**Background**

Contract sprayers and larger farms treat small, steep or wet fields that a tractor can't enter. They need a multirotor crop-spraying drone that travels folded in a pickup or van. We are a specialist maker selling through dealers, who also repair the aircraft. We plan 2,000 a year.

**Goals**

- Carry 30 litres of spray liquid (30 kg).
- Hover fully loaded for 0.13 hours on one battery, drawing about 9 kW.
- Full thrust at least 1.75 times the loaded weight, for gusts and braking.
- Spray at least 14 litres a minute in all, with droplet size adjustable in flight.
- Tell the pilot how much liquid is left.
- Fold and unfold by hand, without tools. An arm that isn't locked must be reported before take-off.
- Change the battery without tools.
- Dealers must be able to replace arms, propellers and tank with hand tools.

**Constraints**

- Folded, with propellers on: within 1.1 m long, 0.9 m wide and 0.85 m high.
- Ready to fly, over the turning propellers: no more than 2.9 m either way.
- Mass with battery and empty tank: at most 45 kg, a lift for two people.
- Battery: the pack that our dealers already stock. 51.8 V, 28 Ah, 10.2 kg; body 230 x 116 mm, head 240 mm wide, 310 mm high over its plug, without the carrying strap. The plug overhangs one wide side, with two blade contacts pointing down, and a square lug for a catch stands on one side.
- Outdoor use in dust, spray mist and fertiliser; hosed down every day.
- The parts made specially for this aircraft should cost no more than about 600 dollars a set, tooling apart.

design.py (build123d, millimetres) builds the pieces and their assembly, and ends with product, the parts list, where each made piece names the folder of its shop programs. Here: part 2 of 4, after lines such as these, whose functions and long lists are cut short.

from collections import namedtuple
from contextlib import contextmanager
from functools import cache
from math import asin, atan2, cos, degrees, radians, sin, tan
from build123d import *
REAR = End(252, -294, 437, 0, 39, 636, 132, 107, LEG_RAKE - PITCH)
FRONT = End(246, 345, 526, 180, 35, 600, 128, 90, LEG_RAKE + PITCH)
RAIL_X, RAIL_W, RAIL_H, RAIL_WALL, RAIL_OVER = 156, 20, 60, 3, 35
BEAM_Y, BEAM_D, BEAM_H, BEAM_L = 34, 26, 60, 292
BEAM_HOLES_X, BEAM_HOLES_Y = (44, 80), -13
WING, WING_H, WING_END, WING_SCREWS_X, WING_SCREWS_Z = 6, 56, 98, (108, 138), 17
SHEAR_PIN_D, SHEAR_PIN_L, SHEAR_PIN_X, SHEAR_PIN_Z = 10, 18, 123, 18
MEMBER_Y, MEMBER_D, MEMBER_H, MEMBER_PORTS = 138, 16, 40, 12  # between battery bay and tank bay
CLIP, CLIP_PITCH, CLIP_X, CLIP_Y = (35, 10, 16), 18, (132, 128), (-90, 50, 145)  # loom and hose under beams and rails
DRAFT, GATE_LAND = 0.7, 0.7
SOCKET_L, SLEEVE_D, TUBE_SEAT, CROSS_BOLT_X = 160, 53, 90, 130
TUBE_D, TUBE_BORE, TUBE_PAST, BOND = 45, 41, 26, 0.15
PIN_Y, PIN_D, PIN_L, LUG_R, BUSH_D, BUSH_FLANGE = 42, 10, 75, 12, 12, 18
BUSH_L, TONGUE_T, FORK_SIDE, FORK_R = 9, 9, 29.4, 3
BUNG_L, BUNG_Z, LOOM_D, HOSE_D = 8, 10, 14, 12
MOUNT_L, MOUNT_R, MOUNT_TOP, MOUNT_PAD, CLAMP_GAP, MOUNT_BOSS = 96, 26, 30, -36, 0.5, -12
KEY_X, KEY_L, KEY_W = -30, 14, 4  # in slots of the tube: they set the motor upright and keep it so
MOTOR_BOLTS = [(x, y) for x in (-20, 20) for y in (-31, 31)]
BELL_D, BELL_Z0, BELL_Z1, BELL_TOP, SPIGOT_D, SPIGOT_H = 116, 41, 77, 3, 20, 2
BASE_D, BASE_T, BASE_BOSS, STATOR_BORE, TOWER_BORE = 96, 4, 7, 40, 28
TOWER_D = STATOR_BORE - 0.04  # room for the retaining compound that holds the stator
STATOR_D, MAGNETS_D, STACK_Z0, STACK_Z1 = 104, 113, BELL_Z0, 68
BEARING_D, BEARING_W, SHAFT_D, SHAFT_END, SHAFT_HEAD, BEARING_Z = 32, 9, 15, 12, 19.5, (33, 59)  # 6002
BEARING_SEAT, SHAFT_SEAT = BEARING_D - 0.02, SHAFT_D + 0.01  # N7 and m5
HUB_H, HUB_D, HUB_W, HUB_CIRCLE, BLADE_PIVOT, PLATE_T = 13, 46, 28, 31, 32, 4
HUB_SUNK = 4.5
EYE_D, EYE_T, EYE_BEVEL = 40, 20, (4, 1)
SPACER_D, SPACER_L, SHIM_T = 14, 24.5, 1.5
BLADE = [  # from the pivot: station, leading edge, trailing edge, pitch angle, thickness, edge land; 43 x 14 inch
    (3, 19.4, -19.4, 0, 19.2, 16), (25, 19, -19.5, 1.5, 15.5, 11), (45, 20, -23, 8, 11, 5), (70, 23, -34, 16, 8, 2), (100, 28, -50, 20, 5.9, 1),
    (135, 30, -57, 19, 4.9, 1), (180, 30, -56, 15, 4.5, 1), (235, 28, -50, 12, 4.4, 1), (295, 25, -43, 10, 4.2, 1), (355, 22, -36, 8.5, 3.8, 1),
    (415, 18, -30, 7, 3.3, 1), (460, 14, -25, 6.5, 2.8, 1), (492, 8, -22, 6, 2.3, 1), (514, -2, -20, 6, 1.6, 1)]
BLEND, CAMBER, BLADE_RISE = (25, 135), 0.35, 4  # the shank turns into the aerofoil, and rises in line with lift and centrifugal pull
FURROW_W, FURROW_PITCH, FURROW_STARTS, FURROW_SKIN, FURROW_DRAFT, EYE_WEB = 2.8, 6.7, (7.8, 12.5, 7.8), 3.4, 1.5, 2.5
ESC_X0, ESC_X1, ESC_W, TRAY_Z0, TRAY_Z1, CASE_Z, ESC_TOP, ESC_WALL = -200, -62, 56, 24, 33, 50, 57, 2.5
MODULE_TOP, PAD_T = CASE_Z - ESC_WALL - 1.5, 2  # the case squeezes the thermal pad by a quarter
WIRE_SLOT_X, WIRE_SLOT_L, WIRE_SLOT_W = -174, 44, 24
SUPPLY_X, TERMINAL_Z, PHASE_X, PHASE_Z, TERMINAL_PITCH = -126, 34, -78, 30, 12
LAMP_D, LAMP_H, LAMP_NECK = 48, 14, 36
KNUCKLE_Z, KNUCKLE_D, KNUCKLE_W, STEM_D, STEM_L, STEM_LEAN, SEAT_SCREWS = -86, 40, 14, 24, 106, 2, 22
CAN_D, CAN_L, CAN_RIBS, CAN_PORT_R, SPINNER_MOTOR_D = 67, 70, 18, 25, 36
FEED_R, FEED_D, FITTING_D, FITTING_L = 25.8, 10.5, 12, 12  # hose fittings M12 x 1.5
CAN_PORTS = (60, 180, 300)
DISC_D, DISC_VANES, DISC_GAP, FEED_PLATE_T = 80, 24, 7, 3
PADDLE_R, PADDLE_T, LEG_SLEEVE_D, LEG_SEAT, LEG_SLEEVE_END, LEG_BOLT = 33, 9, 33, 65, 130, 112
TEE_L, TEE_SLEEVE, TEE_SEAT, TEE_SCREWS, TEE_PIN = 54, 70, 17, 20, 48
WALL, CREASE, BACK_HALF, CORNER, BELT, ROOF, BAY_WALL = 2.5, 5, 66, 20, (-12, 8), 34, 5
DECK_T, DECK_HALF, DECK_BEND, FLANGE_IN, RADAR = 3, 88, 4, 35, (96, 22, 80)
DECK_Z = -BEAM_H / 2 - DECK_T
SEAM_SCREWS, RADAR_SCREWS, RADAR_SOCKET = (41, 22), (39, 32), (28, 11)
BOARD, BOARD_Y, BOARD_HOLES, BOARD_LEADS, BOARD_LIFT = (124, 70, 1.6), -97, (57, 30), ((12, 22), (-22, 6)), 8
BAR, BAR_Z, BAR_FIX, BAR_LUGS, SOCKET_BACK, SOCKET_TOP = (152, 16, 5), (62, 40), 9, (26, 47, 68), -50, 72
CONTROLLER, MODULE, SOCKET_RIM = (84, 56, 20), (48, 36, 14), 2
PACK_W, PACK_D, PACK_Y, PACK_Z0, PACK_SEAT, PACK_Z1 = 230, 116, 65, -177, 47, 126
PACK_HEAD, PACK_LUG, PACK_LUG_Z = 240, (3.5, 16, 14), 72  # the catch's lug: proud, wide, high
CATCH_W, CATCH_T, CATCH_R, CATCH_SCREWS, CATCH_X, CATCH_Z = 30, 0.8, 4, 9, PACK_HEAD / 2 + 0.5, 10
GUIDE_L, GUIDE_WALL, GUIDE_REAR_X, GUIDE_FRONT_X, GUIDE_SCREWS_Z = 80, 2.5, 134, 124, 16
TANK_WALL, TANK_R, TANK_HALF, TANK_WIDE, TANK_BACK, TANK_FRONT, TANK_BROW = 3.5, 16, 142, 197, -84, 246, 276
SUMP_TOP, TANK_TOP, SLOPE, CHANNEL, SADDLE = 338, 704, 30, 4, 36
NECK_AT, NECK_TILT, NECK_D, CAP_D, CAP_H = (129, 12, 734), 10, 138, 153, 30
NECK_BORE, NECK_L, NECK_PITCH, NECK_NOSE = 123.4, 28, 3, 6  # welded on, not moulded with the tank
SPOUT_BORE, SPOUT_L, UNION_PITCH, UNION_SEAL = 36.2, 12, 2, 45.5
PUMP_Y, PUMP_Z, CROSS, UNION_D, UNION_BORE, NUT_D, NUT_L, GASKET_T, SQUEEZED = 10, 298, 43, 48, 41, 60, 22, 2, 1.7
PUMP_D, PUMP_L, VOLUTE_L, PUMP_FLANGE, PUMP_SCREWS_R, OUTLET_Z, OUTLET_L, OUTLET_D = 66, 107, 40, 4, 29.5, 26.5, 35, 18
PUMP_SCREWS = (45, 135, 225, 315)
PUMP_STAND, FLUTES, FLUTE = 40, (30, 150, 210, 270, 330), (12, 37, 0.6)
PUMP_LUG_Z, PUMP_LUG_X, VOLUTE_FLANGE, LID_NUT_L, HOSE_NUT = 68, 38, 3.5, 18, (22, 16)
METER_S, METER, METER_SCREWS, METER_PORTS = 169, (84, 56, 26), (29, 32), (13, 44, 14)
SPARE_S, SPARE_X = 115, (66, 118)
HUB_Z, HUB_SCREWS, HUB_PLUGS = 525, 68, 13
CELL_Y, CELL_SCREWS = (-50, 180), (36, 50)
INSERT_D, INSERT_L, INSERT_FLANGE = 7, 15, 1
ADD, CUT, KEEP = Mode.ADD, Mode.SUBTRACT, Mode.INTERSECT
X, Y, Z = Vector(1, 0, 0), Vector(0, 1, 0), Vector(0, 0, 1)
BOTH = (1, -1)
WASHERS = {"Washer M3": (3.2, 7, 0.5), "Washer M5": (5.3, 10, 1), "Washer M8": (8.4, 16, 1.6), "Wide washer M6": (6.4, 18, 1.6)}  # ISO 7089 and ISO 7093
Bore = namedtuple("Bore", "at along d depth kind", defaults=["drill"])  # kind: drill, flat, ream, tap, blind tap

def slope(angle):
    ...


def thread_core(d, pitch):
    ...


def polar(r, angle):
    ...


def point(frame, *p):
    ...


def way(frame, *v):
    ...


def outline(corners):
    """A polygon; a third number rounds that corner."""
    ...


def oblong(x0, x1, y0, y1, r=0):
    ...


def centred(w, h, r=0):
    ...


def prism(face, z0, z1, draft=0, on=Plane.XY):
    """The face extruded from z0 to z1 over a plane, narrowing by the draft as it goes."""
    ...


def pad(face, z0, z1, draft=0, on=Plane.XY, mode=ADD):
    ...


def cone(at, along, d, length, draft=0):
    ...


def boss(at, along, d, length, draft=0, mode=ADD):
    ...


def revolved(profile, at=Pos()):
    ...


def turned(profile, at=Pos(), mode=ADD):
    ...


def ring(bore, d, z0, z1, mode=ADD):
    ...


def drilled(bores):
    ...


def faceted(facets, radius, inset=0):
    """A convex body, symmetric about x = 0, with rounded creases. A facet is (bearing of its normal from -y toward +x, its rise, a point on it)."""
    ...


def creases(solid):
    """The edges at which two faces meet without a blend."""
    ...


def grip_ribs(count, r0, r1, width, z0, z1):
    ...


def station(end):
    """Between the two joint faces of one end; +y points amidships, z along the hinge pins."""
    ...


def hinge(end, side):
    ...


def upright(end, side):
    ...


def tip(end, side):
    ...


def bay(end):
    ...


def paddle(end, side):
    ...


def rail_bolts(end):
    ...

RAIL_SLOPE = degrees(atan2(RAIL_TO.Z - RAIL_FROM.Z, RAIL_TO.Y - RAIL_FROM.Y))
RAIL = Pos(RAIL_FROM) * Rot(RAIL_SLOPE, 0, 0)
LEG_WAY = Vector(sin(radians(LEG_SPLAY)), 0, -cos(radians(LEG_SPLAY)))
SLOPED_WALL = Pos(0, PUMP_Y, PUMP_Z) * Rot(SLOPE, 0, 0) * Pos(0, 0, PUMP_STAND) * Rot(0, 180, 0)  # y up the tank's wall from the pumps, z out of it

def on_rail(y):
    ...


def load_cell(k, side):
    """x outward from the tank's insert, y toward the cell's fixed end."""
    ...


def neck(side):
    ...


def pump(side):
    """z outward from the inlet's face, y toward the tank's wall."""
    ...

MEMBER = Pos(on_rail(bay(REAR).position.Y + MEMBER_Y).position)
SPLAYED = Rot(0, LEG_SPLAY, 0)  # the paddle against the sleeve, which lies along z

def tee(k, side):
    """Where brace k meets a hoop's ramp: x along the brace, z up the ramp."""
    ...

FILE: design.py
# ======================================================================== Motor and propeller
def motor_base_blank(stock=0):
    """With stock, as it leaves the die."""
    top, tower, bore = MOUNT_TOP + BASE_T, TOWER_D / 2, TOWER_BORE / 2
    with BuildPart() as base:
        boss((0, 0, MOUNT_TOP - stock), Z, BASE_D + 2 * stock * slope(3), BASE_T + stock, 3)
        pad(oblong(-60, BASE_D / 2 - 2, -60, 60), MOUNT_TOP - 1, top, 3, mode=KEEP)
        turned([(0, top), (tower + 2.3, top), (tower + 2, STACK_Z0 + stock), (tower + 2 * stock, STACK_Z0 + stock), (tower + stock, STACK_Z1 + stock), (0, STACK_Z1 + stock)])
        for x, y in MOTOR_BOLTS:
            boss((x, y, top), Z, 11, BASE_BOSS - BASE_T, 3)
            add(Rot(0, 0, degrees(atan2(y, x))) * prism(oblong(tower, 34, -2, 2), top, top + 2.5, 3))
        pad(oblong(-70, -30, -19, 19, 4), MOUNT_TOP - 1, top + 1, -3, mode=CUT)  # the phase leads' way
        for angle in (0, 90, 270):  # cooling air
            boss((*polar(34, angle), MOUNT_TOP - 1), Z, 14.5, BASE_T + 2, -3, CUT)
        seat, low, high = BEARING_SEAT / 2 - stock, BEARING_Z[0] + BEARING_W - stock, BEARING_Z[1] + stock
        if stock:
            turned([(0, MOUNT_TOP - 1), (seat, MOUNT_TOP - 1), (seat - 0.5, low), (bore - stock, low), (bore - stock - 0.6, high), (seat - 0.5, high), (seat, STACK_Z1 + 1), (0, STACK_Z1 + 1)], mode=CUT)
        else:
            turned([(0, MOUNT_TOP), (seat + 0.5, MOUNT_TOP), (seat, MOUNT_TOP + 0.5), (seat, low), (bore, low), (bore, high), (seat, high), (seat, STACK_Z1 - 0.5), (seat + 0.5, STACK_Z1), (0, STACK_Z1)], mode=CUT)
            turned([(tower - 0.5, STACK_Z1), (tower, STACK_Z1), (tower, STACK_Z1 - 0.5)], mode=CUT)
    return base.part


def motor_base_bores():
    return [Bore((x, y, MOUNT_TOP), Z, 5, BASE_BOSS + 2, "tap") for x, y in MOTOR_BOLTS]


def make_motor_base():
    with BuildPart() as base:
        add(motor_base_blank())
        drilled(motor_base_bores())
    return base.part


def hub_screws():
    return [polar(HUB_CIRCLE / 2, 45 + 90 * k) for k in range(4)]


def motor_bell_blank(stock=0):
    """With stock, as it leaves the die. Vanes under its top drive the cooling air out through six holes."""
    out, seat, roof, top = BELL_D / 2, MAGNETS_D / 2, BELL_Z1 - BELL_TOP, BELL_Z1 + stock
    bore, spigot, rim = SHAFT_END / 2 - 2 * stock, SPIGOT_D / 2, BELL_Z0 - stock
    with BuildPart() as bell:
        turned([(seat - stock, rim), (out + 2.5 * stock, rim), (out + stock, top - 2), (out + stock - 2, top), (spigot + 1.3 * stock, top), (spigot + stock, top + SPIGOT_H), (bore - stock, top + SPIGOT_H), (bore, STACK_Z1 - stock),
                (spigot, STACK_Z1 - stock), (spigot + 0.3, roof), (seat - 1.8, roof), (seat - 1.5, STACK_Z1 - stock), (seat - 2.4 * stock, STACK_Z1 - stock)])
        for x, y in hub_screws():
            boss((x, y, roof), -Z, 8.5, 5, 3)
        for k in range(6):
            add(Rot(0, 0, 60 * k) * prism(oblong(21, seat - 1, -1.3, 1.3), roof, roof - 2, 4))
            boss((*polar(38, 30 + 60 * k), roof), Z, 15, BELL_TOP + 1, 4, CUT)
    return bell.part


def motor_bell_bores():
    return [Bore((x, y, BELL_Z1), -Z, 4, 10, "tap") for x, y in hub_screws()]


def make_motor_bell():
    with BuildPart() as bell:
        add(motor_bell_blank())
        drilled(motor_bell_bores())
    return bell.part


SHAFT_Z0, SHAFT_Z1, SHAFT_TAP = BEARING_Z[0] - 2, BELL_Z1 + SPIGOT_H - 0.5, 18


def shaft_profile(stock=0):
    """From the top down; the head under the lower bearing carries the lift."""
    end, seat = SHAFT_END / 2 - 0.01, SHAFT_SEAT / 2 + stock
    return [(end - 0.5, SHAFT_Z1), (end, SHAFT_Z1 - 0.5), (end, STACK_Z1), (seat - 0.4, STACK_Z1), (seat, STACK_Z1 - 0.4), (seat, BEARING_Z[0]), (SHAFT_HEAD / 2, BEARING_Z[0]), (SHAFT_HEAD / 2, SHAFT_Z0)]


def make_motor_shaft():
    with BuildPart() as shaft:
        turned([(0, SHAFT_Z1), *shaft_profile(), (0, SHAFT_Z0)])
        drilled([Bore((0, 0, SHAFT_Z1), -Z, 8, SHAFT_TAP, "blind tap")])
    return shaft.part


def hub_plan(waist):
    with BuildSketch(mode=Mode.PRIVATE) as plan:
        SlotCenterToCenter(2 * BLADE_PIVOT, HUB_W)
        Circle(waist / 2)
        fillet([v for v in plan.vertices() if abs(v.X) < waist / 2], 10)
    return plan.face()


def hub_forging(stock=0):
    with BuildPart() as hub:
        for s in BOTH:
            pad(hub_plan(HUB_D), HUB_H / 2, HUB_H / 2 + s * (HUB_H / 2 + stock), 3)
    return hub.part


def hub_bores():
    bores = [Bore((0, 0, HUB_H), -Z, SPIGOT_D + 0.03, HUB_H + 1, "ream")] + [Bore((s * BLADE_PIVOT, 0, HUB_H), -Z, 8, HUB_H + 3, "tap") for s in BOTH]
    return bores + [Bore((x, y, HUB_H), -Z, 4.5, HUB_H + 1) for x, y in hub_screws()] + [Bore((x, y, HUB_H), -Z, 8, HUB_SUNK, "flat") for x, y in hub_screws()]


def make_propeller_hub():
    with BuildPart() as hub:
        add(hub_forging())
        drilled(hub_bores())
    return hub.part


def make_hub_plate():
    with BuildPart() as plate:
        extrude(hub_plan(HUB_W + 6), PLATE_T)
        with Locations((BLADE_PIVOT, 0), (-BLADE_PIVOT, 0)):
            Hole(4.1)
    return plate.part


def aerofoil(x, lead, trail, angle, thick, land):
    """A nearly flat-bottomed section about its pitched chord."""
    fullness = ((0, 0), (0.04, 0.42), (0.14, 0.82), (0.32, 1), (0.55, 0.85), (0.8, 0.45), (1, 0))
    skins, blend = [], min(max((x - BLEND[0]) / (BLEND[1] - BLEND[0]), 0), 1)
    for s in BOTH:
        share = 0.5 + s * CAMBER * blend
        across = [(lead + (trail - lead) * t, f) for t, f in fullness]
        skins.append([Vector(x, y, BLADE_RISE * blend + y * slope(angle) + s * (land / 2 + share * f * (thick - land))) for y, f in across])
    upper, lower = skins
    steps = [t ** 0.8 for t, _ in fullness]
    return Wire([Edge.make_spline(upper, parameters=steps), Edge.make_line(upper[-1], lower[-1]), Edge.make_spline(lower, parameters=steps), Edge.make_line(lower[0], upper[0])])


def furrow_section(x, y, floor, grow):
    """Round-bottomed, and open downward."""
    r, deep = FURROW_W / 2 + grow, 2 * EYE_T
    foot = r + deep * slope(FURROW_DRAFT)
    a, b, c, d = (Vector(x, y + side, floor - FURROW_W / 2 - down) for side, down in ((foot, deep), (r, 0), (-r, 0), (-foot, deep)))
    return Wire([Edge.make_line(a, b), Edge.make_tangent_arc(b, b - a, c), Edge.make_line(c, d), Edge.make_line(d, a)])


def blade_furrows(grow=0):
    """From below, five furrows core the shank out to ribs under its skin. The outer two join round the eye and are met there from above, so that its web lies midway."""
    top = lambda row, y: max(v.Z for v in (aerofoil(*row) & Plane.XZ.offset(-y)).vertices())
    along = lambda y, *floors: Solid.make_loft([furrow_section(x, y, z, grow) for x, z in floors], ruled=True)
    shank, fade, web = BLADE[1:4], BLADE[4], -EYE_WEB / 2
    floors = lambda y: [(row[0], top(row, y) - FURROW_SKIN) for row in shank] + [(fade[0], top(fade, y) - fade[4] - 0.5)]
    turn = Solid.revolve(Face(furrow_section(0, 2 * FURROW_PITCH, web, grow)), 180, Axis.Z)
    lower, upper = [turn], [turn]
    for y in (2 * FURROW_PITCH, -2 * FURROW_PITCH):
        lower.append(along(y, (0, web), *floors(y)))
        upper.append(along(y, (0, web), (shank[0][0], -top(shank[0], y) - 0.5)))
    for x, y in zip(FURROW_STARTS, (FURROW_PITCH, 0, -FURROW_PITCH)):
        z = EYE_T / 2 - FURROW_SKIN
        half = Face(furrow_section(x, y, z, grow)).split(Plane.XZ.offset(-y), Keep.BOTTOM)
        lower += [Solid.revolve(half, 180, Axis((x, y, 0), Z)), along(y, (x, z), *floors(y))]
    return lower, [part.mirror(Plane.XY) for part in upper]


@cache
def make_propeller_blade_ccw():
    with BuildPart() as blade:
        loft([Face(aerofoil(*row)) for row in BLADE])
        r, h, (wide, deep) = EYE_D / 2, EYE_T / 2, EYE_BEVEL
        turned([(0, -h), (r - wide, -h), (r - 0.1, deep - h), (r, 0), (r - 0.1, h - deep), (r - wide, h), (0, h)], Rot(0, 0, 90))
        Hole(SPACER_D / 2 + 0.1)
        for furrows in blade_furrows():
            add(furrows, mode=CUT)
    return blade.part


def make_propeller_blade_cw():
    with BuildPart() as blade:
        add(make_propeller_blade_ccw())
        mirror(about=Plane.XZ, mode=Mode.REPLACE)
    return blade.part


# ======================================================================== Atomisers: origin on the knuckle's bolt
def knuckle(s):
    """Half of the knuckle: a cup on the side s of y = 0, and room for the other half."""
    boss((0, 0, 0), Y * -s, KNUCKLE_D + 1, KNUCKLE_W + 2, -1.5, CUT)
    boss((0, 0, 0), Y * s, KNUCKLE_D, KNUCKLE_W, 1.5)
    boss((0, s * KNUCKLE_W, 0), Y * -s, KNUCKLE_D - 6.5, KNUCKLE_W - 4, 1.5, CUT)
    boss((0, 0, 0), Y * s, 6.3, 4, -1, CUT)


def knuckle_wall(s):
    """What stays between the stem's bore and the knuckle."""
    r = KNUCKLE_D / 2
    return revolved([(0, -20), (r + 3.6, -20), (r + 3.6, 2), (r - 0.3, 4), (r - 0.3, 20), (0, 20)], Rot(-90 * s, 0, 0))


def stem_seat_room():
    top = MOUNT_PAD - KNUCKLE_Z
    return revolved([(0, top), (14, top), (13.8, top - 3), (9, top - 19), (8.7, 16), (0, 16)]) - knuckle_wall(1)


def make_stem_seat():
    top = MOUNT_PAD - KNUCKLE_Z
    with BuildPart() as seat:
        pad(outline([(22, 0, 10), (5, 29, 5), (-5, 29, 5), (-22, 0, 10), (-5, -29, 5), (5, -29, 5)]), top - 5, top)
        pad(outline([(-30, top), (30, top), (30, top - 3.4), (0, top - 3.7), (-30, top - 3.4)]), -30, 30, on=Plane.YZ, mode=KEEP)
        turned([(0, top), (17, top), (17, top - 4), (STEM_D / 2, top - 20), (STEM_D / 2, 14), (0, 14)])
        knuckle(1)
        add(stem_seat_room(), mode=CUT)
        for s in BOTH:
            boss((0, s * SEAT_SCREWS, top), -Z, 4.6, 4, 1, CUT)
    return seat.part


def stem_room():
    return revolved([(0, -16), (8.3, -16), (9.3, 20 - STEM_L), (13, 4 - STEM_L), (13.2, -STEM_L), (0, -STEM_L)]) - knuckle_wall(-1)


def stem_bores():
    return [Bore((STEM_D / 2, 0, -46), -X, 12, 8)]  # the motor's lead enters here


def stem_holes():
    """Three screw holes, and the notch that clears the hose fitting."""
    return [cone((*polar(CAN_PORT_R, a), -STEM_L), Z, 3.5, 4, 1) for a in CAN_PORTS] + [prism(oblong(FEED_R - 9.2, FEED_R + 25, -9.2, 9.2, 8.5), -STEM_L, 4 - STEM_L, 1)]


def stem_moulding():
    with BuildPart() as stem:
        turned([(0, -14), (STEM_D / 2, -14), (STEM_D / 2, 21 - STEM_L), (16, 3.8 - STEM_L), (CAN_D / 2 - 1.5, 3.3 - STEM_L), (CAN_D / 2 - 1.5, -STEM_L), (0, -STEM_L)])
        knuckle(-1)
        add(stem_room(), mode=CUT)
        add(stem_holes(), mode=CUT)
    return stem.part


def make_atomiser_stem():
    with BuildPart() as stem:
        add(stem_moulding())
        drilled(stem_bores())
    return stem.part


def atomiser_housing_section():
    """A ribbed jacket round the motor's seat, tied to it by three screw ports and the feed channel, whose liquid cools the motor."""
    with BuildSketch(mode=Mode.PRIVATE) as section:
        Circle(CAN_D / 2 - 2)
        with PolarLocations(CAN_D / 2 - 2, CAN_RIBS, 10):
            Circle(2)
        Circle(CAN_D / 2 - 3.8, mode=CUT)
        Circle(SPINNER_MOTOR_D / 2 + 2)
        with PolarLocations(CAN_PORT_R, len(CAN_PORTS), CAN_PORTS[0]):
            Rectangle(11, 2)
            Circle(3.4)
            Circle(1.25, mode=CUT)
        with Locations((FEED_R, 0)):
            Circle(FEED_D / 2 + 2.4)
            Circle(FEED_D / 2, mode=CUT)
        Circle(SPINNER_MOTOR_D / 2 + 0.2, mode=CUT)
    return section.face()


def atomiser_housing_bores():
    return [Bore((*polar(CAN_PORT_R, a), z), Z * s, 3, 9, "tap") for a in CAN_PORTS for z, s in ((0, 1), (CAN_L, -1))] + [Bore((FEED_R, 0, CAN_L), -Z, FITTING_D, FITTING_L + 3, "tap")]


def make_atomiser_housing():
    with BuildPart() as housing:
        extrude(atomiser_housing_section(), CAN_L)
        drilled(atomiser_housing_bores())
    return housing.part


def make_feed_plate():
    with BuildPart() as plate:
        with BuildSketch():
            Circle(CAN_D / 2)
            Circle(5, mode=CUT)
            with Locations(*[polar(CAN_PORT_R, a) for a in CAN_PORTS], (0, 12.5), (0, -12.5)):
                Circle(1.7, mode=CUT)
            with Locations((FEED_R, 0)):
                Circle(FEED_D / 2 + 0.4, mode=CUT)  # wider than the channel, so that the jet leaves the joint dry
        extrude(amount=FEED_PLATE_T)
    return plate.part


def flatted(d):
    """A shaft's section with its driving flat."""
    return (Face(Wire.make_circle(d / 2)) & oblong(-d, d / 2 - 0.5, -d, d)).face()


def make_atomiser_disc():
    with BuildPart() as disc:
        boss((0, 0, 0), -Z, DISC_D, 2.5, 1)
        boss((0, 0, 0), Z, 10.5, 5, 1)
        vane = prism(oblong(CAN_PORT_R - 7, DISC_D / 2 - 0.5, -0.7, 0.7), 0, 3, 2)
        add([Rot(0, 0, 360 * (k + 0.5) / DISC_VANES) * vane for k in range(DISC_VANES)])
        pad(flatted(5.1), -2.5, 5, mode=CUT)
    return disc.part


# ======================================================================== Tank and pumps
OUTLET_Y = PUMP_Y - CROSS - SQUEEZED


@cache
def tank_body():
    """The tank as a solid."""
    ledge = point(RAIL, 0, 0, RAIL_H / 2 + 6)
    lower = [(0, 0, (0, TANK_BACK + 1, 0)), (90, 0, (TANK_HALF, 0, 0)), (135, 0, (TANK_HALF, 206, 0)), (180, 0, (0, TANK_FRONT, 0)), (180, SLOPE - 90, tuple(SLOPED_WALL.position)), (0, 90, (0, 0, 600))]
    upper = [(0, 0, (0, TANK_BACK - 14, 0)), (45, 0, (TANK_WIDE, -60, 0)), (90, 0, (TANK_WIDE, 0, 0)), (105, 0, (TANK_WIDE, 65, 0)), (180, 0, (0, TANK_BROW, 0)), (180, RAIL_SLOPE - 90, tuple(ledge)),
             (0, 90, (0, 0, TANK_TOP)), (90, 90 - NECK_TILT, (60, 0, TANK_TOP)), (180, 62, (0, 100, TANK_TOP)), (105, 40, (TANK_WIDE, 100, 655)), (0, 13, (0, TANK_BACK - 14, 590))]
    saddle = [(0, 0, (0, -200, 0)), (180, 0, (0, 400, 0)), (90, -35, (24, 0, TANK_TOP - SADDLE)), (0, -90, (0, 0, TANK_TOP - SADDLE)), (0, 90, (0, 0, 800))]
    sump = [(0, 0, (0, TANK_BACK + 2, 0)), (90, -25, (96, 0, SUMP_TOP)), (180, 0, (0, OUTLET_Y - SPOUT_L, 0)), (0, -90, (0, 0, PUMP_Z - 36)), (0, 90, (0, 0, SUMP_TOP + 40))]
    niche = [(0, 0, (0, OUTLET_Y - SPOUT_L - 14, 0)), (90, -12, (NUT_D / 2 + 6, 0, SUMP_TOP)), (180, 0, (0, 100, 0)), (0, -90, (0, 0, 200)), (0, 90, (0, 0, SUMP_TOP))]
    channel = [(0, -40, (0, 28, -CHANNEL)), (90, -40, (46, 0, -CHANNEL)), (180, 0, (0, 380, 0)), (0, -90, (0, 0, -CHANNEL)), (0, 90, (0, 0, 24))]
    with BuildPart() as body:
        add(faceted(lower, TANK_R))
        collar = [(0, -NECK_L), (NECK_D / 2 + 4, -NECK_L, 6), (NECK_D / 2 + 4, -90, 6), (0, -90)]
        for feature, mode, blend in ((SLOPED_WALL * faceted(channel, 8), CUT, 6), (faceted(niche, 8), CUT, 5), (faceted(upper, TANK_R + 2), ADD, 5), (faceted(saddle, 14), CUT, 10), (faceted(sump, 10), ADD, 5),
                                     *((revolved(collar, neck(s)), ADD, 3) for s in BOTH)):
            add(feature, mode=mode)
            fillet(creases(body.solid()), blend)
    return body.part


@cache
def tank_room():
    return tank_body().solid().offset_3d([], -TANK_WALL)


def tank_inserts():
    """Each threaded insert's place on the wall, and the way out of the wall."""
    seats = [(point(load_cell(k, s), -INSERT_FLANGE, 0, 0), X * s) for k in (0, 1) for s in BOTH]
    seats += [(point(pump(s), t * PUMP_LUG_X, PUMP_STAND, PUMP_LUG_Z), way(SLOPED_WALL, Z)) for s in BOTH for t in BOTH]
    seats += [(point(SLOPED_WALL, s * METER_SCREWS[0], METER_S + t * METER_SCREWS[1], -CHANNEL), way(SLOPED_WALL, Z)) for s in BOTH for t in BOTH]
    seats += [(point(SLOPED_WALL, s * x, SPARE_S, 0), way(SLOPED_WALL, Z)) for s in BOTH for x in SPARE_X]
    return seats + [(Vector(s * HUB_SCREWS, TANK_FRONT, HUB_Z), Y) for s in BOTH]


def tank_bores():
    return [Bore(at, -out, INSERT_D, TANK_WALL + 2) for at, out in tank_inserts()] + [Bore((0, OUTLET_Y - SPOUT_L, PUMP_Z - 5), -Y, 25, TANK_WALL + 2)]


def make_tank():
    with BuildPart() as tank:
        add(tank_body())
        add(tank_room(), mode=CUT)
        for s in BOTH:
            boss(point(neck(s), 0, 0, -NECK_L), way(neck(s), -Z), NECK_BORE, TANK_WALL + 2, mode=CUT)
        drilled(tank_bores())
    return tank.part


def neck_profile():
    """From the sealing face down: a plain nose, then the thread."""
    nose = thread_core(NECK_D, NECK_PITCH) / 2 - 0.5
    return [(nose, 0), (nose, -NECK_NOSE), (NECK_D / 2, nose - NECK_D / 2 - NECK_NOSE), (NECK_D / 2, -NECK_L)]


def make_filler_neck():
    with BuildPart() as collar:
        turned([(NECK_BORE / 2, 0), *neck_profile(), (NECK_BORE / 2, -NECK_L)])
    return collar.part


def spout_profile():
    return [(UNION_D / 2 - 1, 0), (UNION_D / 2, -1), (UNION_D / 2, -SPOUT_L)]


def make_tank_spout():
    with BuildPart() as spout:
        turned([(SPOUT_BORE / 2, 0), *spout_profile(), (SPOUT_BORE / 2, -SPOUT_L)])
    return spout.part


def nut_bore(d, pitch, mouth, floor, threaded):
    """From the floor to the mouth: as moulded, or bored and threaded so far."""
    core = thread_core(d, pitch) / 2
    if not threaded:
        return [(core - 0.2 - (floor - mouth) * slope(DRAFT), floor), (core - 0.2, mouth)]
    return [(core, floor), (core, mouth + threaded), (d / 2, mouth + threaded), (d / 2, mouth)]


CAP_THREAD, LID_THREAD = CAP_H - 9.5, LID_NUT_L - 6.5


def filler_cap(threaded=0):
    """z = 0 is the face that presses the gasket."""
    with BuildPart() as cap:
        turned([(4, 0), *nut_bore(NECK_D, NECK_PITCH, 3 - CAP_H, 0, threaded), (NECK_D / 2 + 3.05, 3 - CAP_H), (NECK_D / 2 + 3.3, 0), (CAP_D / 2, 0), (CAP_D / 2 - 0.1, 3), (4, 3)])
        grip_ribs(24, NECK_D / 2 + 1.5, CAP_D / 2 - 1.5, 2.6, 0, 4 - CAP_H)
    return cap.part


def make_filler_cap():
    return filler_cap(CAP_THREAD)


def washer(bore, d, thickness):
    with BuildPart() as piece:
        with BuildSketch():
            Circle(d / 2)
            Circle(bore / 2, mode=CUT)
        extrude(amount=thickness)
    return piece.part


def make_cap_gasket():
    return washer(NECK_D - 18, thread_core(NECK_D, NECK_PITCH) + 0.3, GASKET_T)


def make_union_gasket():
    return washer(36, UNION_SEAL, GASKET_T)


def manifold_cores():
    """The strainer's chamber, right through, and the two pump branches."""
    return [cone((0, CROSS, 0), -Y, UNION_BORE + 0.8, 2 * CROSS, 0.55)] + [cone((s * CROSS, 0, 0), X * -s, UNION_BORE - 1, CROSS, 1) for s in BOTH]


def make_manifold():
    with BuildPart() as manifold:
        boss((0, -CROSS, 0), Y, UNION_D, 2 * CROSS)
        turned([(0, -CROSS), (UNION_D / 2, -CROSS), (UNION_D / 2, -30), (UNION_D / 2 - 1, -28), (UNION_D / 2 - 1, 28), (UNION_D / 2, 30), (UNION_D / 2, CROSS), (0, CROSS)], Rot(0, 90, 0))
        for core in manifold_cores():
            add(core, mode=CUT)
    return manifold.part

def ring_nut(bore, d, length, ribs):
    """A ribbed hand nut round that bore, given from the top down."""
    r = d / 2 - 2.5
    with BuildPart() as nut:
        turned([(r, 0), (r - length * slope(DRAFT), length), *bore])
        grip_ribs(ribs, r - 1, d / 2, d / 24 + 1, 0, length - 1)
    return nut.part


def union_nut_moulding():
    return ring_nut(nut_bore(UNION_D, UNION_PITCH, 0, NUT_L, 0), NUT_D, NUT_L, 20)


def make_union_nut():
    return ring_nut([(UNION_D / 2, NUT_L), (UNION_D / 2, 0)], NUT_D, NUT_L, 20)


def lid_nut(threaded=0):
    return ring_nut([(UNION_BORE / 2, LID_NUT_L), (UNION_BORE / 2, LID_NUT_L - 3), *nut_bore(UNION_D, UNION_PITCH, 0, LID_NUT_L - 3, threaded)], NUT_D, LID_NUT_L, 20)


def make_lid_nut():
    return lid_nut(LID_THREAD)


def make_strainer_lid():
    with BuildPart() as lid:
        with BuildSketch():
            Circle(UNION_SEAL / 2)
        extrude(amount=3)
    return lid.part


def volute_rooms():
    """The inlet, the impeller's chamber and the outlet, which points along +x."""
    inlet = revolved([(0, 0), (UNION_BORE / 2, 0), (UNION_BORE / 2 - 0.3, 15), (10, 15), (10, 18), (0, 18)])
    chamber = revolved([(0, 18), (21.7, 18), (22, VOLUTE_L - 1), (22.5, VOLUTE_L), (0, VOLUTE_L)])
    return inlet, chamber, cone((OUTLET_L, 0, OUTLET_Z), -X, FEED_D - 0.4, OUTLET_L - 15, 0.6)


def volute_bores():
    return [Bore((OUTLET_L, 0, OUTLET_Z), -X, FITTING_D, 17, "tap")]


def volute_moulding():
    with BuildPart() as volute:
        turned([(0, 0), (UNION_D / 2, 0), (UNION_D / 2, 15), (25, 17), (25.3, OUTLET_Z), (25.5, VOLUTE_L - VOLUTE_FLANGE), (PUMP_D / 2, VOLUTE_L - VOLUTE_FLANGE + 0.25), (PUMP_D / 2, VOLUTE_L), (0, VOLUTE_L)], Rot(0, 0, 90))
        boss((20, 0, OUTLET_Z), X, OUTLET_D, OUTLET_L - 20)
        for room in volute_rooms():
            add(room, mode=CUT)
        for angle in PUMP_SCREWS:
            boss((*polar(PUMP_SCREWS_R, angle), VOLUTE_L), -Z, 3.4, VOLUTE_FLANGE, 1, CUT)
    return volute.part


def make_pump_volute():
    with BuildPart() as volute:
        add(volute_moulding())
        drilled(volute_bores())
    return volute.part


def make_pump_impeller():
    """Straight vanes, so that it pumps either way round."""
    with BuildPart() as impeller:
        boss((0, 0, 0), Z, 40, 2, 2)
        boss((0, 0, 0), -Z, 10, 6, 1)
        vane = prism(oblong(8, 19.5, -1, 1), 0, -11, 1)
        add([Rot(0, 0, 30 + 60 * k) * vane for k in range(6)])
        pad(flatted(5.1), -6, 2, mode=CUT)
    return impeller.part


def pump_housing_room():
    return cone((0, 0, VOLUTE_L + PUMP_FLANGE), Z, PUMP_D - 5.6, PUMP_L - VOLUTE_L - PUMP_FLANGE - WALL, DRAFT)


def pump_housing_bores():
    return [Bore((s * PUMP_LUG_X, PUMP_STAND - INSERT_FLANGE, PUMP_LUG_Z), -Y, 7, 5) for s in BOTH]  # wide, so that the union sets the pump's place


def pump_housing_moulding():
    r, z0, foot = PUMP_D / 2, VOLUTE_L + PUMP_FLANGE, PUMP_STAND - INSERT_FLANGE
    with BuildPart() as housing:
        turned([(0, z0), (r - 0.3, z0), (r, PUMP_LUG_Z), (r - 0.5, PUMP_L, 3), (0, PUMP_L)], Rot(0, 0, 90))
        flute = prism(oblong(-FLUTE[0] / 2, FLUTE[0] / 2, PUMP_L - FLUTE[1], PUMP_L + 10, 5), r - 4, r + 1, on=Plane.YZ) - Rot(0, 0, 180) * cone((0, 0, PUMP_LUG_Z), Z, PUMP_D - 2 * FLUTE[2], PUMP_L, 0.75)
        add([Rot(0, 0, angle) * flute for angle in FLUTES], mode=CUT)
        for s in BOTH:
            half = [(PUMP_LUG_X + 6.5, PUMP_LUG_Z), (PUMP_LUG_X + 6.4, PUMP_LUG_Z + s * 5), (20, PUMP_LUG_Z + s * 20)]
            lug = outline(half + [(-x, z) for x, z in half[::-1]])
            add(prism(oblong(-50, 50, foot - 4, foot), PUMP_LUG_Z, PUMP_LUG_Z + s * 21, 0.55) & prism(lug, -50, 50, on=Plane.XZ))
            for x in (-17, 17):
                pad(oblong(x - 1.4, x + 1.4, 26, foot - 2), PUMP_LUG_Z, PUMP_LUG_Z + s * 19, DRAFT)
        add(pump_housing_room(), mode=CUT)
        for angle in PUMP_SCREWS:
            add(cone((*polar(PUMP_SCREWS_R + 0.3, angle), z0), Z, 5.8, PUMP_L - z0 - 1.5, -0.5) & cone((0, 0, z0), Z, PUMP_D - 3, PUMP_L))
            boss((*polar(PUMP_SCREWS_R, angle), z0), Z, 2.45, 12, 0.55, CUT)
        boss((0, 0, PUMP_L), -Z, 14, WALL, mode=CUT)
    return housing.part


def make_pump_housing():
    with BuildPart() as housing:
        add(pump_housing_moulding())
        drilled(pump_housing_bores())
    return housing.part


# ======================================================================== Bought parts
def hexagon(across):
    return outline([polar(across / 2 / cos(radians(30)), 60 * k) for k in range(6)])


def cap_screw(d, length):  # ISO 4762
    head, key = {3: (5.5, 2.5), 4: (7, 3), 5: (8.5, 4), 6: (10, 5)}[d]
    with BuildPart() as screw:
        turned([(0, -length), (0.38 * d, -length), (d / 2, 0.12 * d - length), (d / 2, 0), (head / 2, 0), (head / 2, 0.9 * d), (0.45 * head, d), (0, d)])
        pad(hexagon(key), 0.45 * d, d, mode=CUT)
    return screw.part


def button_screw(d, length):  # ISO 7380
    head, key = {3: (5.7, 2), 4: (7.6, 2.5), 5: (9.5, 3), 8: (14, 5)}[d]
    with BuildPart() as screw:
        turned([(0, -length), (0.38 * d, -length), (d / 2, 0.12 * d - length), (d / 2, 0), (head / 2, 0), (head / 2, 0.1 * d), (0.38 * head, 0.4 * d, d / 2), (0.23 * head, 0.55 * d), (0, 0.55 * d)])
        pad(hexagon(key), 0.2 * d, d, mode=CUT)
    return screw.part


def tapping_screw(d, length):
    with BuildPart() as screw:
        turned([(0, -length), (0.1 * d, -length), (d / 2, 0.8 * d - length), (d / 2, 0), (0.95 * d, 0), (0.95 * d, 0.48 * d), (0.62 * d, 0.83 * d), (0, 0.83 * d)])
        for w, h in ((d, d / 5), (d / 5, d)):
            pad(centred(w, h), 0.4 * d, d, mode=CUT)
    return screw.part


def lock_nut(d):
    across, flats, height = {4: (7, 3.2, 5), 5: (8, 4.7, 6.2), 6: (10, 5.2, 7), 8: (13, 6.8, 9.2)}[d]
    with BuildPart() as nut:
        pad(hexagon(across), 0, flats)
        boss((0, 0, flats), Z, 0.94 * across, height - flats, 20)
        Hole(d / 2)
    return nut.part


def plain_nut(d, across, height):  # ISO 4035
    with BuildPart() as nut:
        pad(hexagon(across), 0, height)
        Hole(d / 2)
    return nut.part


def rail_sleeve(bore, d):
    """Keeps a screw from crushing the hollow rail."""
    with BuildPart() as sleeve:
        ring(bore, d, -RAIL_W, 0)
    return sleeve.part


def make_hinge_pin():  # head and thread as ISO 7379
    with BuildPart() as pin:
        r = PIN_D / 2 - 0.015
        turned([(0, 7), (7.5, 7), (8, 6.5), (8, 0), (r, 0), (r, 0.5 - PIN_L), (r - 0.5, -PIN_L), (4, -PIN_L), (4, -PIN_L - 13), (0, -PIN_L - 13)])
        pad(hexagon(5), 3, 7, mode=CUT)
    return pin.part


def disc_spring(d, bore, thickness, fitted):
    """As fitted; its inner edge lies on z = 0."""
    r, out, land = bore / 2, d / 2, 0.4
    with BuildPart() as spring:
        turned([(r, 0), (r + land, 0), (out, fitted - thickness), (out, fitted), (out - land, fitted), (r, thickness)])
    return spring.part


def make_hinge_bush():
    with BuildPart() as bush:
        ring(PIN_D + 0.04, BUSH_D + 0.06, 1 - BUSH_L, 0)
        ring(PIN_D + 0.04, BUSH_FLANGE, 0, 1)
    return bush.part


def dowel(d, length):  # ISO 2338
    with BuildPart() as pin:
        boss((0, 0, 0), Z, d, length)
        chamfer(pin.edges().filter_by(GeomType.CIRCLE), d / 10)
    return pin.part


def make_latch_sensor():
    with BuildPart() as sensor:
        pad(centred(14, 12, 1.5), 0, 4.5)
    return sensor.part


def make_twin_clip():
    w, long, h = CLIP
    with BuildPart() as clip:
        pad(outline([(w / 2, 0, 1), (w / 2, -h, 7), (-w / 2, -h, 7), (-w / 2, 0, 1)]), -long / 2, long / 2, on=Plane.XZ)
        for s, d in zip(BOTH, (HOSE_D, 13.2)):
            boss((s * CLIP_PITCH / 2, -long / 2, -h / 2), Y, d, long, mode=CUT)
        Hole(1.6)
    return clip.part


def arm_tube(end, side):
    """The cross hole lies in the plane of the fold, the slots stand upright: left and right tubes differ by that roll."""
    top = upright(end, side).inverse() * tip(end, side)
    with BuildPart() as tube:
        with BuildSketch(Plane.YZ.offset(TUBE_SEAT)):
            Circle(TUBE_D / 2)
            Circle(TUBE_BORE / 2, mode=CUT)
        extrude(amount=end.arm + TUBE_PAST - TUBE_SEAT)
        boss((CROSS_BOLT_X, -30, 0), Y, 5.2, 60, mode=CUT)
        add(top * prism(Pos(KEY_X, 0) * centred(KEY_L + 0.6, KEY_W + 0.2, 2), -30, 30), mode=CUT)
        add(top * prism(Pos(WIRE_SLOT_X - 4, 0) * centred(WIRE_SLOT_L, WIRE_SLOT_W, 11), 0, 30), mode=CUT)
    return tube.part


def make_stator():
    """36 wound teeth on a spider, and the block where the three phase leads leave."""
    with BuildPart() as stator:
        with BuildSketch(Plane.XY.offset(STACK_Z0)):
            Circle(STATOR_D / 2)
            Circle(STATOR_BORE / 2, mode=CUT)
            with PolarLocations(STATOR_D / 2, 36):
                Rectangle(5, 2, mode=CUT)
            with PolarLocations(28.5, 8):
                Circle(5, mode=CUT)
        extrude(amount=STACK_Z1 - STACK_Z0)
        turned([(36, STACK_Z0 - 3, 2), (47, STACK_Z0 - 3, 2), (47, STACK_Z1 + 3, 2), (36, STACK_Z1 + 3, 2)])
        pad(oblong(-41, -35, -16, 16, 2), PHASE_Z, STACK_Z0 - 1)
    return stator.part


def make_magnet_ring():
    """42 magnets in a steel yoke."""
    with BuildPart() as rotor:
        with BuildSketch(Plane.XY.offset(STACK_Z0)):
            Circle(MAGNETS_D / 2 - 0.03)
            Circle(STATOR_D / 2 + 0.5, mode=CUT)
            with PolarLocations(STATOR_D / 2 + 0.5, 42):
                Rectangle(4, 1.2, mode=CUT)
        extrude(amount=STACK_Z1 - STACK_Z0)
    return rotor.part


STUDS, STUD_L = [(SUPPLY_X, s * TERMINAL_PITCH, TERMINAL_Z, 5) for s in BOTH] + [(PHASE_X, k * TERMINAL_PITCH, PHASE_Z, 4) for k in (-1, 0, 1)], 7.5


def make_speed_controller():
    with BuildPart() as module:
        pad(oblong(-136, -68, -24, 24, 3), TRAY_Z0 + ESC_WALL, PHASE_Z - 1.5)
        pad(oblong(-136, -87, -24, 24, 3), PHASE_Z - 1.5, TERMINAL_Z - 1.5)
        pad(oblong(-117, -87, -22, 22, 2), TERMINAL_Z - 1.5, MODULE_TOP)
        for x, y, z, d in STUDS:
            boss((x, y, z), -Z, d + 5, 1.5)
            boss((x, y, z), Z, d, STUD_L)
    return module.part


def make_thermal_pad():
    with BuildPart() as sheet:
        pad(oblong(-117, -87, -22, 22, 2), MODULE_TOP, MODULE_TOP + PAD_T)
    return sheet.part


def make_arm_lamp():
    with BuildPart() as lamp:
        turned([(0, -4.7), (21, -4.7), (21, -2.7), (LAMP_NECK / 2, -2.7), (LAMP_NECK / 2, 0), (LAMP_D / 2, 0), (LAMP_D / 2, LAMP_H - 4, 7), (8, LAMP_H, 20), (0, LAMP_H)])
    return lamp.part


def make_atomiser_motor():
    with BuildPart() as motor:
        ring(0, SPINNER_MOTOR_D, 0, 62)
        ring(0, 8.1, 0, 50, CUT)
        for s in BOTH:
            boss((0, s * 12.5, 0), Z, 3, 7, mode=CUT)
    return motor.part


def motor_spindle(inside, shoulder, seat):
    """A small motor's turning part: its end has a flat and an M3 thread."""
    with BuildPart() as spindle:
        ring(0, 8, -shoulder, inside)
        pad(flatted(5), -shoulder - seat, -shoulder)
        boss((0, 0, -shoulder - seat), Z, 3, 10, mode=CUT)
    return spindle.part


def make_hose_fitting():
    with BuildPart() as fitting:
        ring(8, FITTING_D, -FITTING_L, 0)
        pad(hexagon(15), 0, 6)
        ring(8, 17, 6, 20)
        Hole(4)
    return fitting.part


def make_pump_hose_fitting():
    with BuildPart() as fitting:
        add(ring_nut([(4, HOSE_NUT[1]), (4, 0)], *HOSE_NUT, 12))
        ring(8, FITTING_D, -FITTING_L, 0)
    return fitting.part


def make_pump_motor():
    """Its flange closes the volute, with a grooved pilot for the O-ring and the shaft seal inside."""
    with BuildPart() as motor:
        turned([(4.05, -6), (21, -6), (21.8, -5.2), (21.8, -4.2), (20.4, -4.2), (20.4, -1.4), (21.8, -1.4), (21.8, 0), (PUMP_D / 2, 0), (PUMP_D / 2, PUMP_FLANGE), (21, PUMP_FLANGE), (21, 44), (23, 44), (23, 56), (6.5, 56), (6.5, 67), (0, 67), (0, 40), (4.05, 40)])
        for angle in PUMP_SCREWS:
            boss((*polar(PUMP_SCREWS_R, angle), 0), Z, 3.3, PUMP_FLANGE, mode=CUT)
    return motor.part


def make_pump_o_ring():
    with BuildPart() as seal:
        Torus(21.2, 1)
    return seal.part


def make_strainer():
    with BuildPart() as strainer:
        ring(36, 36.8, 0, 2 * CROSS - 0.6)
        ring(36, UNION_BORE - 1.1, 0, 3)
        ring(36, UNION_BORE + 0.5, 2 * CROSS - 3.6, 2 * CROSS - 0.6)
    return strainer.part


def make_tank_insert():
    """A closed-end rivet nut as set: its fold lies behind the wall."""
    with BuildPart() as insert:
        ring(0, INSERT_D, INSERT_FLANGE - INSERT_L - 1, 0)
        ring(0, INSERT_D + 5, 0, INSERT_FLANGE)
        ring(0, INSERT_D + 3, -TANK_WALL - 1.6, -TANK_WALL - 0.1)
        ring(0, 5, INSERT_FLANGE - INSERT_L, INSERT_FLANGE, CUT)
    return insert.part


def make_vent_valve():
    with BuildPart() as valve:
        turned([(0, -6), (3.6, -6), (4.6, -3), (4.05, -3), (4.05, 0), (8, 0), (7, 2), (0, 2)])
    return valve.part


def make_load_cell():
    thick = RAIL_X - TANK_HALF - INSERT_FLANGE
    with BuildPart() as cell:
        pad(outline([(0, -9), (thick - 1, -9), (thick - 1, 29), (thick, 29), (thick, 57), (1.5, 57), (1.5, 9), (0, 9)]), -12, 12)
        pad(oblong(10, 28, -7, 7, 6), -1, thick, on=Plane.YZ, mode=CUT)
        drilled([Bore((thick, 0, 0), -X, 9.5, thick - 4, "flat"), Bore((thick, 0, 0), -X, 5.3, thick)] + [Bore((thick, y, 0), -X, 5, thick, "tap") for y in CELL_SCREWS])
    return cell.part


def make_flowmeter():
    w, h, t = METER
    x, y, z = METER_PORTS
    with BuildPart() as meter:
        pad(centred(w - 4, h, 3), 0, t)
        for s in BOTH:
            for u in BOTH:
                boss((s * (w / 2 - 6), u * (h / 2 - 6), 0), Z, 12, t)
                pad(Pos(s * METER_SCREWS[0], u * (METER_SCREWS[1] - 1)) * centred(10, 12, 3), 0, 4)
                boss((s * METER_SCREWS[0], u * METER_SCREWS[1], 0), Z, 5.4, 4, mode=CUT)
                boss((s * METER_SCREWS[0], u * METER_SCREWS[1], 4), Z, 9.5, t, mode=CUT)
                pad(Pos(s * x, z) * hexagon(19), -u * h / 2, -u * (y - 4), on=Plane.XZ)
                boss((s * x, u * (y - 4), z), Y * u, 19, 4, 20)
            pad(outline([(s * 14, -22, 2), (s * 23, -22, 2), (s * 35, -8, 2), (s * 35, 8, 2), (s * 23, 22, 2), (s * 14, 22, 2)]), t - 1, t, mode=CUT)
            boss((s * x, -y, z), Y, 8, 2 * y, mode=CUT)
        pad(centred(17, 44, 2), t - 1, t, mode=CUT)
    return meter.part


def make_spray_controller():
    """On the tank's front wall, z out of it, with its row of plugs facing down."""
    with BuildPart() as unit:
        pad(centred(2 * HUB_SCREWS - 14, 40, 5), 0, 24)
        pad(centred(2 * HUB_SCREWS + 14, 16, 7), 0, 4)
        for s in BOTH:
            boss((s * HUB_SCREWS, 0, 0), Z, 5.4, 4, mode=CUT)
        for k in range(-4, 5):
            boss((k * HUB_PLUGS, -20, 12), -Y, 11, 3)
    return unit.part


def make_battery():
    w, d = PACK_W / 2, PACK_D / 2
    with BuildPart() as pack:
        pad(centred(PACK_W, PACK_D, 6), PACK_Z0, PACK_SEAT)
        for s in BOTH:
            pad(oblong(s * (w - 3), s * (w + 5), 20 - d, d - 20), PACK_Z0 + 8, PACK_SEAT - 8, mode=CUT)
            pad(oblong(14 - w, w - 14, s * (d - 1.5), s * (d + 5)), PACK_Z0 + 8, PACK_SEAT - 8, mode=CUT)
        pad(centred(PACK_HEAD, PACK_D, 8), PACK_SEAT, PACK_Z1)
        chamfer(pack.edges().group_by(Axis.Z)[-1], 6)
        (proud, wide, high), x = PACK_LUG, PACK_HEAD / 2
        pad(outline([(x, PACK_LUG_Z), (x + proud, PACK_LUG_Z), (x + proud, PACK_LUG_Z - 4), (x, PACK_LUG_Z - high)]), -wide / 2, wide / 2, on=Plane.XZ)
        pad(outline([(-34, SOCKET_TOP + 0.5), (34, SOCKET_TOP + 0.5), (34, 118), (14, 133), (-14, 133), (-34, 118)]), d - 10, PACK_Y - SOCKET_BACK, on=Plane.XZ)  # the plug's head
        for s in BOTH:
            pad(Pos(s * 16, -26 - PACK_Y) * centred(4, 24), SOCKET_TOP - 18, SOCKET_TOP + 1)
        with BuildSketch(Plane.XZ):  # carrying strap
            with BuildLine():
                over = Spline((-76, PACK_Z1), (-40, PACK_Z1 + 23), (0, PACK_Z1 + 37), (40, PACK_Z1 + 23), (76, PACK_Z1))
                under = Spline((-69, PACK_Z1), (-38, PACK_Z1 + 19.5), (0, PACK_Z1 + 33), (38, PACK_Z1 + 19.5), (69, PACK_Z1))
                Line(over @ 0, under @ 0)
                Line(over @ 1, under @ 1)
            make_face()
        extrude(amount=12, both=True)
    return pack.part


def make_battery_socket():
    with BuildPart() as socket:
        pad(oblong(-35, 35, SOCKET_BACK + 8, -4, 3), BEAM_H / 2, SOCKET_TOP)
        pad(oblong(-17, 17, SOCKET_BACK, -20), BEAM_H / 2, SOCKET_TOP)
        pad(Pos(0, BEAM_HOLES_Y) * centred(2 * BEAM_HOLES_X[0] + 14, 16, 4), BEAM_H / 2, BEAM_H / 2 + 5)
        for s in BOTH:
            pad(Pos(s * 16, -26) * centred(4, 25), SOCKET_TOP - 20, SOCKET_TOP, mode=CUT)  # the contacts grip the blades
            boss((s * BEAM_HOLES_X[0], BEAM_HOLES_Y, BEAM_H / 2), Z, 5.5, 5, mode=CUT)
            for z in BAR_Z:
                boss((s * BAR_FIX, SOCKET_BACK, z), Y, 5, 11, mode=CUT)
    return socket.part


def make_board_standoff():
    with BuildPart() as post:
        pad(hexagon(5.5), 0, BOARD_LIFT)
        ring(0, 3, -5, 0)
        ring(0, 3, 1, BOARD_LIFT, CUT)
    return post.part


def make_obstacle_radar():
    w, t, h = RADAR
    with BuildPart() as radar:
        pad(centred(w, h, 9), 0, t)
        chamfer(radar.edges().group_by(Axis.Z)[-1], 2)
        with Locations((0, 0, t)), GridLocations(2 * RADAR_SCREWS[0], 2 * RADAR_SCREWS[1], 2, 2):
            CounterBoreHole(1.7, 3.3, 2)
        boss((RADAR_SOCKET[0], h / 2, RADAR_SOCKET[1]), -Y, 5, 5, mode=CUT)
    return radar.part


def make_height_radar():
    with BuildPart() as radar:
        pad(centred(70, 56, 8), 0, -18, 8)
        ring(0, 10, 0, 5)
        for s in BOTH:
            boss((s * 25, 0, 0), -Z, 3, 8, mode=CUT)
    return radar.part


CAMERA_REACH = 46


def make_camera_gimbal():
    with BuildPart() as yoke:
        pad(centred(68, 24, 4), 0, 3)
        pad(centred(46, 24, 2), 3, 22)
        for s in BOTH:
            pad(outline([(-10, 20), (10, 20), (10, CAMERA_REACH + 10, 9), (-10, CAMERA_REACH + 10, 9)]), s * 16.2, s * 23, on=Plane.YZ)
            boss((s * 29, 0, 0), Z, 3.4, 3, mode=CUT)
        boss((-21, 0, CAMERA_REACH), X, 6.1, 42, mode=CUT)
    return yoke.part


def make_camera():
    with BuildPart() as camera:
        boss((-16, 0, 0), X, 30, 32)
        boss((-20.5, 0, 0), X, 6, 41)
        ring(0, 16, 0, 19)
        ring(0, 11, 18, 19, CUT)
    return camera.part


def avionics_box(w, d, h, sockets):
    with BuildPart() as box:
        pad(centred(w, d, 4), 0, h)
        chamfer(box.edges().group_by(Axis.Z)[-1], 1.5)
        for x, y, long, wide in sockets.values():
            pad(Pos(x, y) * centred(long + 2, wide + 2), h, h + SOCKET_RIM)
            pad(Pos(x, y) * centred(long, wide), h - 4, h + SOCKET_RIM, mode=CUT)
    return box.part


def make_damping_pad():
    with BuildPart() as foam:
        pad(centred(70, 50, 4), 0, 3)
    return foam.part


def make_gnss_antenna():
    with BuildPart() as antenna:
        turned([(0, -10), (4, -10), (4, 0), (15, 0), (15, 8), (13.5, 45, 3), (0, 45)])
    return antenna.part


def make_radio_aerial():
    with BuildPart() as aerial:
        turned([(0, -10), (4, -10), (4, 0), (7, 0), (7, 20), (5, 26), (4.5, 148, 2), (0, 148)])
    return aerial.part


# ======================================================================== Where each copy goes, in the order of assembly
PLACES, BODIES, ORDER, JOINS, JOINTS, STOPS, DRIVES, SPRINGS = {}, {"frame": []}, [[]], [], [], [], [], []
Arm = namedtuple("Arm", "name end side hand angle")  # hand: 1 turns anticlockwise seen from above; angle: the blades against the arm
ARMS = [Arm("rear right", REAR, 1, -1, -64), Arm("rear left", REAR, -1, 1, 12), Arm("front left", FRONT, 1, -1, -18), Arm("front right", FRONT, -1, 1, 22)]
BLADE_SWING = (-135.5, 140.5)  # until it meets the other blade


def place(piece, places, body="frame"):
    copies = PLACES.setdefault(piece, [])
    names = [f"{piece}-{len(copies) + k + 1}" for k in range(len(places))]
    copies += places
    BODIES.setdefault(body, []).extend(names)
    return names


def step(names, come, travel):
    ORDER[-1].append({"put": names, "path": come} if isinstance(come, list) else {"put": names, "from": Vector(come), "travel": travel})


def fit(piece, at, come, travel, body="frame", **joins):
    """One copy, which comes along that way in its own coordinates."""
    name, = place(piece, [at], body)
    step([name], way(at, come), travel)
    JOINS.extend([name, other, how] for how, other in joins.items())
    return name


def facing(frame, at, out):
    return frame * Plane(Vector(at), z_dir=Vector(out)).location


def fasten(piece, frame, spots, out, travel, body="frame", on_washer=None):
    """Screws or nuts that come from the side that their tops face."""
    if on_washer:
        fasten(on_washer, frame, spots, out, travel, body)
        spots = [Vector(p) + out * WASHERS[on_washer][2] for p in spots]
    names = place(piece, [facing(frame, p, out) for p in spots], body)
    step(names, way(frame, out), travel)
    return names


@contextmanager
def built_aside(name, come, travel):
    ORDER.append([])
    yield
    steps = ORDER.pop()
    ORDER[-1].append({"group": name, "steps": steps})
    step(["@" + name], come, travel)


def joint(name, on, frame, kind="hinge", **more):
    JOINTS.append({"name": name, "type": kind, "on": on, "moves": name, "at": frame.position, "axis": way(frame, Z), **more})


def stop(name, at, *between):
    STOPS.append({"joint": name, "at": at, "between": between})


def unit(fixed, moving, at, come, travel, on, body):
    """A bought motor: its case and its turning part."""
    names = place(fixed, [at], on) + place(moving, [at], body)
    step(names, way(at, come), travel)
    return names


GUIDES_AT = bay(REAR) * Pos(0, (MEMBER_Y - MEMBER_D / 2) / 2, 0)
CATCH_AT = GUIDES_AT * Plane((CATCH_X, 0, CATCH_Z), x_dir=-Y, z_dir=X).location


def build_frame():
    for end, name in ((REAR, "Rear"), (FRONT, "Front")):
        beam = fit("Cross beam", bay(end) * Rot(0, end.turn, 0), -Y, 100)
        for side in BOTH:
            fit(name + " hinge root", hinge(end, side), X, 150)
        fasten("Screw M6x14, thread lock", station(end), [(s * x, BEAM_Y - WING, t * WING_SCREWS_Z) for s in BOTH for t in BOTH for x in WING_SCREWS_X], -Y, 16)
        pins = fasten("Shear pin", station(end), [(s * SHEAR_PIN_X, BEAM_Y - WING + SHEAR_PIN_L, t * SHEAR_PIN_Z) for s in BOTH for t in BOTH], -Y, 20)
        JOINS.extend([pin, beam, "press"] for pin in pins)
    for side in BOTH:
        fit("Side rail", Pos(side * (RAIL_X + RAIL_W / 2), 0, 0) * RAIL, way(RAIL.inverse(), Z), 120)
    for end in (REAR, FRONT):
        for side in BOTH:
            fasten("Corner sleeve", station(end), [(side * RAIL_X, y, z) for y, z in rail_bolts(end)], X * -side, 25)
    for at in twin_clips(1) + twin_clips(-1):
        fit("Twin clip", at, -Z, 20)
        fasten("Screw M3x20, thread lock", at, [(0, 0, -CLIP[2])], -Z, 22)
    with built_aside("landing gear", -Z, 150):
        hoops = {1: fit("Right landing hoop", Pos(), Z, 50)}
        tees = []
        for k, name in enumerate(("Rear brace", "Front brace")):
            with built_aside(name.lower(), -X, 60):
                fit(name, tee(k, 1) * Pos(tee(k, 1).position.X, 0, 0), Z, 30)
                for side in BOTH:
                    tees.append((fit("Brace tee", tee(k, side), -X, 70), k, side))
                    fasten("Tapping screw 3.5x9.5", tee(k, side), [(TEE_PIN, 0, -12.5)], -Z, 15)
        hoops[-1] = fit("Left landing hoop", Pos(), -X, 60)
        for body, k, side in tees:
            fit("Tee cap", tee(k, side), -X, 40, clamp=hoops[side])
            JOINS.append([body, hoops[side], "clamp"])
            fasten("Tapping screw 4.2x16", tee(k, side), [(-5, t * TEE_SCREWS, 0) for t in BOTH], -X, 25)
        for end in (REAR, FRONT):
            for side in BOTH:
                fit("Leg socket", paddle(end, side) * SPLAYED.inverse(), Z, 90)
                fasten("Bolt M5x40", paddle(end, side), [LEG_WAY * LEG_BOLT + Y * 15.5], Y, 45)
                fasten("Lock nut M5", paddle(end, side), [LEG_WAY * LEG_BOLT - Y * 15.5], -Y, 15)
    for end in (REAR, FRONT):
        for side in BOTH:
            fasten("Screw M6x35, thread lock", station(end), [(side * (RAIL_X - PADDLE_T), y, z) for y, z in rail_bolts(end)], X * -side, 40)
    with built_aside("guide with catch", Z, 120):
        fit("Right battery guide", GUIDES_AT, Z, 120)
        fit("Battery catch", CATCH_AT, Z, 20)
        fasten("Screw M3x5, thread lock", CATCH_AT, [(s * CATCH_SCREWS, 0, CATCH_T) for s in BOTH], Z, 15)
    fit("Left battery guide", GUIDES_AT * Rot(0, 0, 180), Z, 120)
    fasten("Screw M4x8, thread lock", bay(REAR), [(s * GUIDE_REAR_X, 4, t * GUIDE_SCREWS_Z) for s in BOTH for t in BOTH], Y, 14)
    fit("Bay member", MEMBER, Z, 100)
    for side in BOTH:
        for piece in ("Rail sleeve", "Screw M5x30, thread lock"):
            fasten(piece, MEMBER, [(side * (RAIL_X + RAIL_W), 0, t * MEMBER_PORTS) for t in BOTH], X * side, 35)
    fasten("Screw M4x20, thread lock", MEMBER, [(s * GUIDE_FRONT_X, MEMBER_D / 2, 0) for s in BOTH], Y, 25)


def twin_clips(s):
    """From the tail to the nose, x outboard."""
    under = [Pos(point(bay(end), x, BEAM_HOLES_Y, -BEAM_H / 2)) for end, x in ((REAR, s * CLIP_X[0]), (FRONT, -s * CLIP_X[1]))]
    under[1:1] = [on_rail(y) * Pos(s * (RAIL_X + RAIL_W / 2), 0, -RAIL_H / 2) for y in CLIP_Y]
    return [at * Rot(0, 0, 90 - 90 * s) for at in under]


def busbar(k):
    return bay(REAR) * Pos(0, SOCKET_BACK, BAR_Z[k]) * Rot(90, 0, 0)


BOARD_AT = bay(REAR) * Pos(0, BOARD_Y, DECK_Z + DECK_T + BOARD_LIFT)
NOSE_DECK = bay(FRONT) * Pos(0, 0, DECK_Z + DECK_T)
CONTROLLER_AT, MODULE_AT = NOSE_DECK * Pos(0, -100, 3), {s: NOSE_DECK * Pos(s * 42, -170, 0) for s in BOTH}
LUG_T = 1.2  # a ring lug under a screw's head


def build_electronics():
    for end, name in ((REAR, "Tail deck"), (FRONT, "Nose deck")):
        fit(name, bay(end), -Z, 60)
        fasten("Screw M5x10, thread lock", bay(end), [(s * x, BEAM_HOLES_Y, DECK_Z) for s in BOTH for x in BEAM_HOLES_X], -Z, 15)
    fit("Battery socket", bay(REAR), Z, 60)
    fasten("Screw M5x10, thread lock", bay(REAR), [(s * BEAM_HOLES_X[0], BEAM_HOLES_Y, BEAM_H / 2 + 5) for s in BOTH], Z, 50)
    for k in (0, 1):
        fit("Busbar", busbar(k), Z, 120)
        fasten("Screw M5x12, thread lock", busbar(k), [(s * BAR_FIX, 0, BAR[2]) for s in BOTH], Z, 20)
        fasten("Terminal screw, thread lock", busbar(k), [(s * x, 0, BAR[2] + LUG_T) for x in BAR_LUGS for s in BOTH if x > BAR_LUGS[0] or s == BOTH[k]], Z, 20)
    holes = [(s * BOARD_HOLES[0], t * BOARD_HOLES[1]) for s in BOTH for t in BOTH]
    fasten("Board standoff", BOARD_AT, [(x, y, -BOARD_LIFT) for x, y in holes], Z, 30)
    fit("Distribution board", BOARD_AT, Z, 30)
    fasten("Screw M3x8, thread lock", BOARD_AT, [(x, y, BOARD[2]) for x, y in holes], Z, 15)
    foam = fit("Damping pad", CONTROLLER_AT * Pos(0, 0, -3), Z, 80, glue="Nose deck-1")
    fit("Flight controller", CONTROLLER_AT, Z, 80, glue=foam)
    fit("RTK module", MODULE_AT[1], Z, 80, glue="Nose deck-1")  # these two stick on double-sided foam tape
    fit("Radio receiver", MODULE_AT[-1], Z, 80, glue="Nose deck-1")
